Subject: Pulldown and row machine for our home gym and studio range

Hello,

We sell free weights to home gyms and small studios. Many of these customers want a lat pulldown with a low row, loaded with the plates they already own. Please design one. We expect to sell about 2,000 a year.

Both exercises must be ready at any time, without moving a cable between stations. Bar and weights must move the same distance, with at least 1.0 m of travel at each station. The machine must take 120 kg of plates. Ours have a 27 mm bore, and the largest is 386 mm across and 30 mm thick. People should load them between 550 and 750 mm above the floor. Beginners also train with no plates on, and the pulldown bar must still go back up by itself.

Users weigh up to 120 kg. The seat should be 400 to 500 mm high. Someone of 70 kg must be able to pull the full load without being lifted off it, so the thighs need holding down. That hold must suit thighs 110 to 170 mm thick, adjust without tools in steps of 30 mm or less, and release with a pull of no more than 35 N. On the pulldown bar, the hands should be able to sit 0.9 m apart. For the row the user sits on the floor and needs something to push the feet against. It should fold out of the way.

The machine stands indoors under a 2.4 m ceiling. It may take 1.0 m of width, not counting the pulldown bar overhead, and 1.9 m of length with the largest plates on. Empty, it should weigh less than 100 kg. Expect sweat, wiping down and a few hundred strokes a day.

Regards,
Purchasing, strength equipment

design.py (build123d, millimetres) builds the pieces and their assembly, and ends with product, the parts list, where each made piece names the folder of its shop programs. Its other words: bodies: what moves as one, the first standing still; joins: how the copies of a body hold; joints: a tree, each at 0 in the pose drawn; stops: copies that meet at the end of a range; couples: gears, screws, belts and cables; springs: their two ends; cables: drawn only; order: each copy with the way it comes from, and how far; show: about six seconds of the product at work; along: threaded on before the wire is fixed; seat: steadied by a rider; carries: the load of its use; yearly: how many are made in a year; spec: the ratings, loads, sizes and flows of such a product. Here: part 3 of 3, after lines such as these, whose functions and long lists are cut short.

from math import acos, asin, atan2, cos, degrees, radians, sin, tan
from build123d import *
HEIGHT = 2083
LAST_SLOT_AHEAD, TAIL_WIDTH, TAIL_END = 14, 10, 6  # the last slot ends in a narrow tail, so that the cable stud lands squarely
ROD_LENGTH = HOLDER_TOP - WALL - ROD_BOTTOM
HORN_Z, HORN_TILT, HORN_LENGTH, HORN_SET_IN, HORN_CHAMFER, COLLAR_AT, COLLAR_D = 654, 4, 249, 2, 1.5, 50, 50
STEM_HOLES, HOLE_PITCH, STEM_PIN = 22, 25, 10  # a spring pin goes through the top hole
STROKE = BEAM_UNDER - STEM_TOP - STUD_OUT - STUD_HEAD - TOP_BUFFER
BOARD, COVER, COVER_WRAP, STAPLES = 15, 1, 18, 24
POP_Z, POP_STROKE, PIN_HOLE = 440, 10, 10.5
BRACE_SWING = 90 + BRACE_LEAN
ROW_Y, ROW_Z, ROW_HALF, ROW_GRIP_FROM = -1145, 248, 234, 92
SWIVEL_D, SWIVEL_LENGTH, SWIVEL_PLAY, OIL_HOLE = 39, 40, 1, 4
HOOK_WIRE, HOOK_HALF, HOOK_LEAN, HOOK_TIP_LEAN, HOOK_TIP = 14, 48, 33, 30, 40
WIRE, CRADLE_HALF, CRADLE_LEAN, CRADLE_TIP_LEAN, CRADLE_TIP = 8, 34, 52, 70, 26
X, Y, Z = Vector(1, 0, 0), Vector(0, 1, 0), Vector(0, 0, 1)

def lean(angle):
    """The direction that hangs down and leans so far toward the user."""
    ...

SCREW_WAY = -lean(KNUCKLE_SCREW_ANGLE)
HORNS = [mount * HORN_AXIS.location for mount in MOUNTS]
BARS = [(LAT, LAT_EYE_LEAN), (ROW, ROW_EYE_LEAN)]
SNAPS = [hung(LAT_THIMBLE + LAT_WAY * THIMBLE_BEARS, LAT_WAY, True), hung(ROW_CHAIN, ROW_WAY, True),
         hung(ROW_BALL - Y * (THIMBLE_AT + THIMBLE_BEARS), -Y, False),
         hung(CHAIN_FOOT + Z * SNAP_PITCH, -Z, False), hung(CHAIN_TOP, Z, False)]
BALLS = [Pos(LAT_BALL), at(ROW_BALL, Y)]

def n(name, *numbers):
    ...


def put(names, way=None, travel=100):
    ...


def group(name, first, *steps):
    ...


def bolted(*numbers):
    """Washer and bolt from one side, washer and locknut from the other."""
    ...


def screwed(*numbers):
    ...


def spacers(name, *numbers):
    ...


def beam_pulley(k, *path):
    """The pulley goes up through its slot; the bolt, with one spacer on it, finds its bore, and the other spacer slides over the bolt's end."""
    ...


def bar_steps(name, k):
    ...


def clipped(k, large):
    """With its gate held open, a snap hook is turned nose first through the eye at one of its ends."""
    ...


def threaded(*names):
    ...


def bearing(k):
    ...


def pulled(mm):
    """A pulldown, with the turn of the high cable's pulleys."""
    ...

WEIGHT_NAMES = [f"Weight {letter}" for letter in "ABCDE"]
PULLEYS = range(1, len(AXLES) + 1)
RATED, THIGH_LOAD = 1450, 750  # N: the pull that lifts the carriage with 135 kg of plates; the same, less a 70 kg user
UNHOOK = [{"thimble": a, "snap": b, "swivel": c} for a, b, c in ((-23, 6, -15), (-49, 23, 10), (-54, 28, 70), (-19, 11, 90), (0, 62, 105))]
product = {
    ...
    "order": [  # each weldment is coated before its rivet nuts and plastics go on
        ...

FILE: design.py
        group("seat frame", "Seat post-1", put("Saddle-1", -Z), put(n("Cheek", 1, 2), -Y), put("Keeper-1", -Y), put("Bar cradle-1", -Y), put("Seat arm-1", Z),
              put(n("Seat strap", 1, 2), Z), put("Sleeve-1", Y), put("Short arm-1", Y), put("Barrel-1", Y), put("Arm plate-1", Y),
              put("Liner-1", Z), put("Liner-2", -Z), put("Plug-1", -Y),
              put("@thigh rest", Z, 250), put("Stop pin-1", -Y), put("Plunger-1", Y, 68), put("Spring-1", Y, 80), put("Barrel nut-1", Y, 50)),  # the pop pin locks the thigh rest in
        group("upright", "Upright-1", put("Saddle-2", -Z), put("Head plate-1", Z), put(n("Cheek", 3, 4), Y)),
        group("beam", "Beam-1", put("Nut bar-1", -Y, 450), put("Nose cap-1", -Y), put("Beam cap-1", Y), put("Rod holder-1", -X), put("Rod holder-2", X),
              put("Holder cap-1", -X), put("Holder cap-2", X), put("Hook stay-1", -X), put("Hook stay-2", X), put("Bar hook-1", Z, 250), put(n("Stop rail", 1, 2), -Z)),
        *[group(f"riser {k}", f"Riser-{k}", put(f"Riser ring-{k}", -Z), put(f"Riser ring-{k + 2}", Z)) for k in (1, 2)],
        group("carriage", "Crosspiece-1", put("Stem boss-1", Z),
              *[put(f"{name}-{k}", horn.z_axis.direction, HORN_LENGTH) for k, horn in enumerate(HORNS, 1) for name in ("Horn mount", "Horn", "Horn collar")],
              put(n("Guide sleeve", 1, 2), Z), put(n("Bushing", 1, 2), -Z), put(n("Bushing", 3, 4), Z), put("Centre rod-1", Z, 650), put("Spring pin-1", -Y)),
        *[group(f"pulley {k}", f"Pulley-{k}", put(bearing(2 * k), X, 30), put(f"Hub spacer-{k}", -X, 30), put(bearing(2 * k - 1), -X, 30))
          for k in PULLEYS],
        group("block", "Block plate-1", put("Block bridge-1", X), put("Block plate-2", X), put("@pulley 7", Z, 130), put("@pulley 8", -Z, 130),
              *spacers("Short spacer", 3, 4), *bolted(13, 14)),
        group("seat", "Seat board-1", put(n("T-nut", 1, 2, 3, 4), Z), put("Seat foam-1", Z), put("Seat cover-1", Z),
              put(n("Staple", *range(1, STAPLES + 1)), -Z, 15)),
        group("knob", "Knob insert-1", put("Knob-1", Y, 30)),
        *[group(f"ball {k}", f"Ball stop-{k}", put(f"Stop washer-{k}", ball.z_axis.direction, 20)) for k, ball in enumerate(BALLS, 1)],
        *[group(f"swivel {k}", f"Swivel-{k}", put(f"Swivel eye-{k}", lean(a), 50)) for k, (_, a) in enumerate(BARS, 1)],  # welded and coated off the bar
        group("lat bar", "Lat bar-1", {"put": ["@swivel 1"], "along": "Lat bar-1"}, *bar_steps("Lat", 1)),

        group("row bar", "Row bar-1", put("@swivel 2", X, ROW_HALF + SWIVEL_LENGTH), *bar_steps("Row", 2), clipped(2, False)),
        put("@stabiliser"), put("@spine", -Y), put(n("Guide rod", 1, 2), Z), put("Flange-2", Y), *bolted(9, 10),
        put("@brace", -Y), put("Brace axle-1", X, 400), put(n("Knuckle screw", 1, 2), SCREW_WAY, 30),
        put(["@riser 1", "@riser 2"], Z, ROD_LENGTH), put(n("Bumper", 1, 2), Z, ROD_LENGTH), put("@carriage", Z, ROD_LENGTH),
        put("@upright", Z), {"put": ["@seat frame"], "path": [[0, 0, 60], [400, 0, 0]]}, *bolted(5, 6, 7, 8), *screwed(1, 2),
        put("Arm plate-2", X), *bolted(15, 16), put("@beam", Z, 200), *screwed(3, 4), *screwed(5, 6),
        # The cables come with balls, washers and ends on them and are laid in with the pulleys; those pieces follow singly
        *beam_pulley(1, -Z * 300), *beam_pulley(2, -Z * 110, X * 200), *beam_pulley(3, -Z * 300), *beam_pulley(4, -Y * LAST_SLOT_AHEAD, -Z * 300),
        put("@pulley 5", -Y, 130), put("@pulley 6", Y, 130), *spacers("Short spacer", 1, 2), *bolted(11, 12),
        put("@block", X), put("Jam nut-1", Z), put("Cable stud-1", Z), put("Top buffer-1", Z),
        clipped(4, True), put("Snap hook-5", X), *threaded(*n("Chain link", *range(3, 11)), "Cable eye-3"),
        put("@knob", Y, 30),  # after the upper arm bolt, which passes close under it
        put("@seat", Z), put(n("Seat washer", 1, 2, 3, 4), -Z, 30), put(n("Seat screw", 1, 2, 3, 4), -Z, 30),
        {"put": ["@lat bar"], "path": [-lean(-HOOK_TIP_LEAN) * 54, -Y * 200]}, clipped(1, True), put("@row bar", -lean(-CRADLE_TIP_LEAN), 150),
        {"put": ["@ball 1"], "path": [-Z * 10, Y * 60, X * 150]}, put("@ball 2", -Y), put("Ball washer-1", X, 150), put("Ball washer-2", -Y),
        put("Snap hook-3", X), *threaded(*n("Cable eye", 1, 2), *n("Chain link", 1, 2)),
        *[put(f"Snap gate-{k}", hook.y_axis.direction * (1 if k > 1 else -1), 20) for k, hook in enumerate(SNAPS, 1)],
        *[put(f"{name}-{k}", horn.z_axis.direction, HORN_LENGTH) for name in WEIGHT_NAMES for k, horn in enumerate(HORNS, 1)],
    ],
    "show": [*[{"move": move, "seconds": 0.3} for move in ({"pop pin": POP_STROKE}, {"thigh height": HOLE_PITCH}, {"pop pin": 0})],
             *[{"move": {**pose, "spin": -sum(pose.values())}, "seconds": 0.2} for pose in UNHOOK],
             pulled(800), pulled(100), pulled(800), pulled(0), {"move": {"brace": BRACE_SWING}, "seconds": 0.6}],
    "carries": [{"on": ["Seat cover-1"], "newtons": 1350}],
    "seat": "Seat cover-1",

    "spec": {"work": [{"drive": "pulldown", "by": "arm", "out": "lift", "travel": STROKE}], "size": [None, None, HEIGHT + HOOK_WIRE],
             "loads": [*[{"on": f"Horn-{k}", "newtons": RATED / 2, "way": -Z} for k in (1, 2)],
                       {"on": "Pulley-1", "newtons": RATED * 2 ** 0.5, "way": lean(-45)},
                       *[{"on": f"Roller cover-{k}", "newtons": THIGH_LOAD / 2, "way": Z} for k in (1, 2)]]},
}
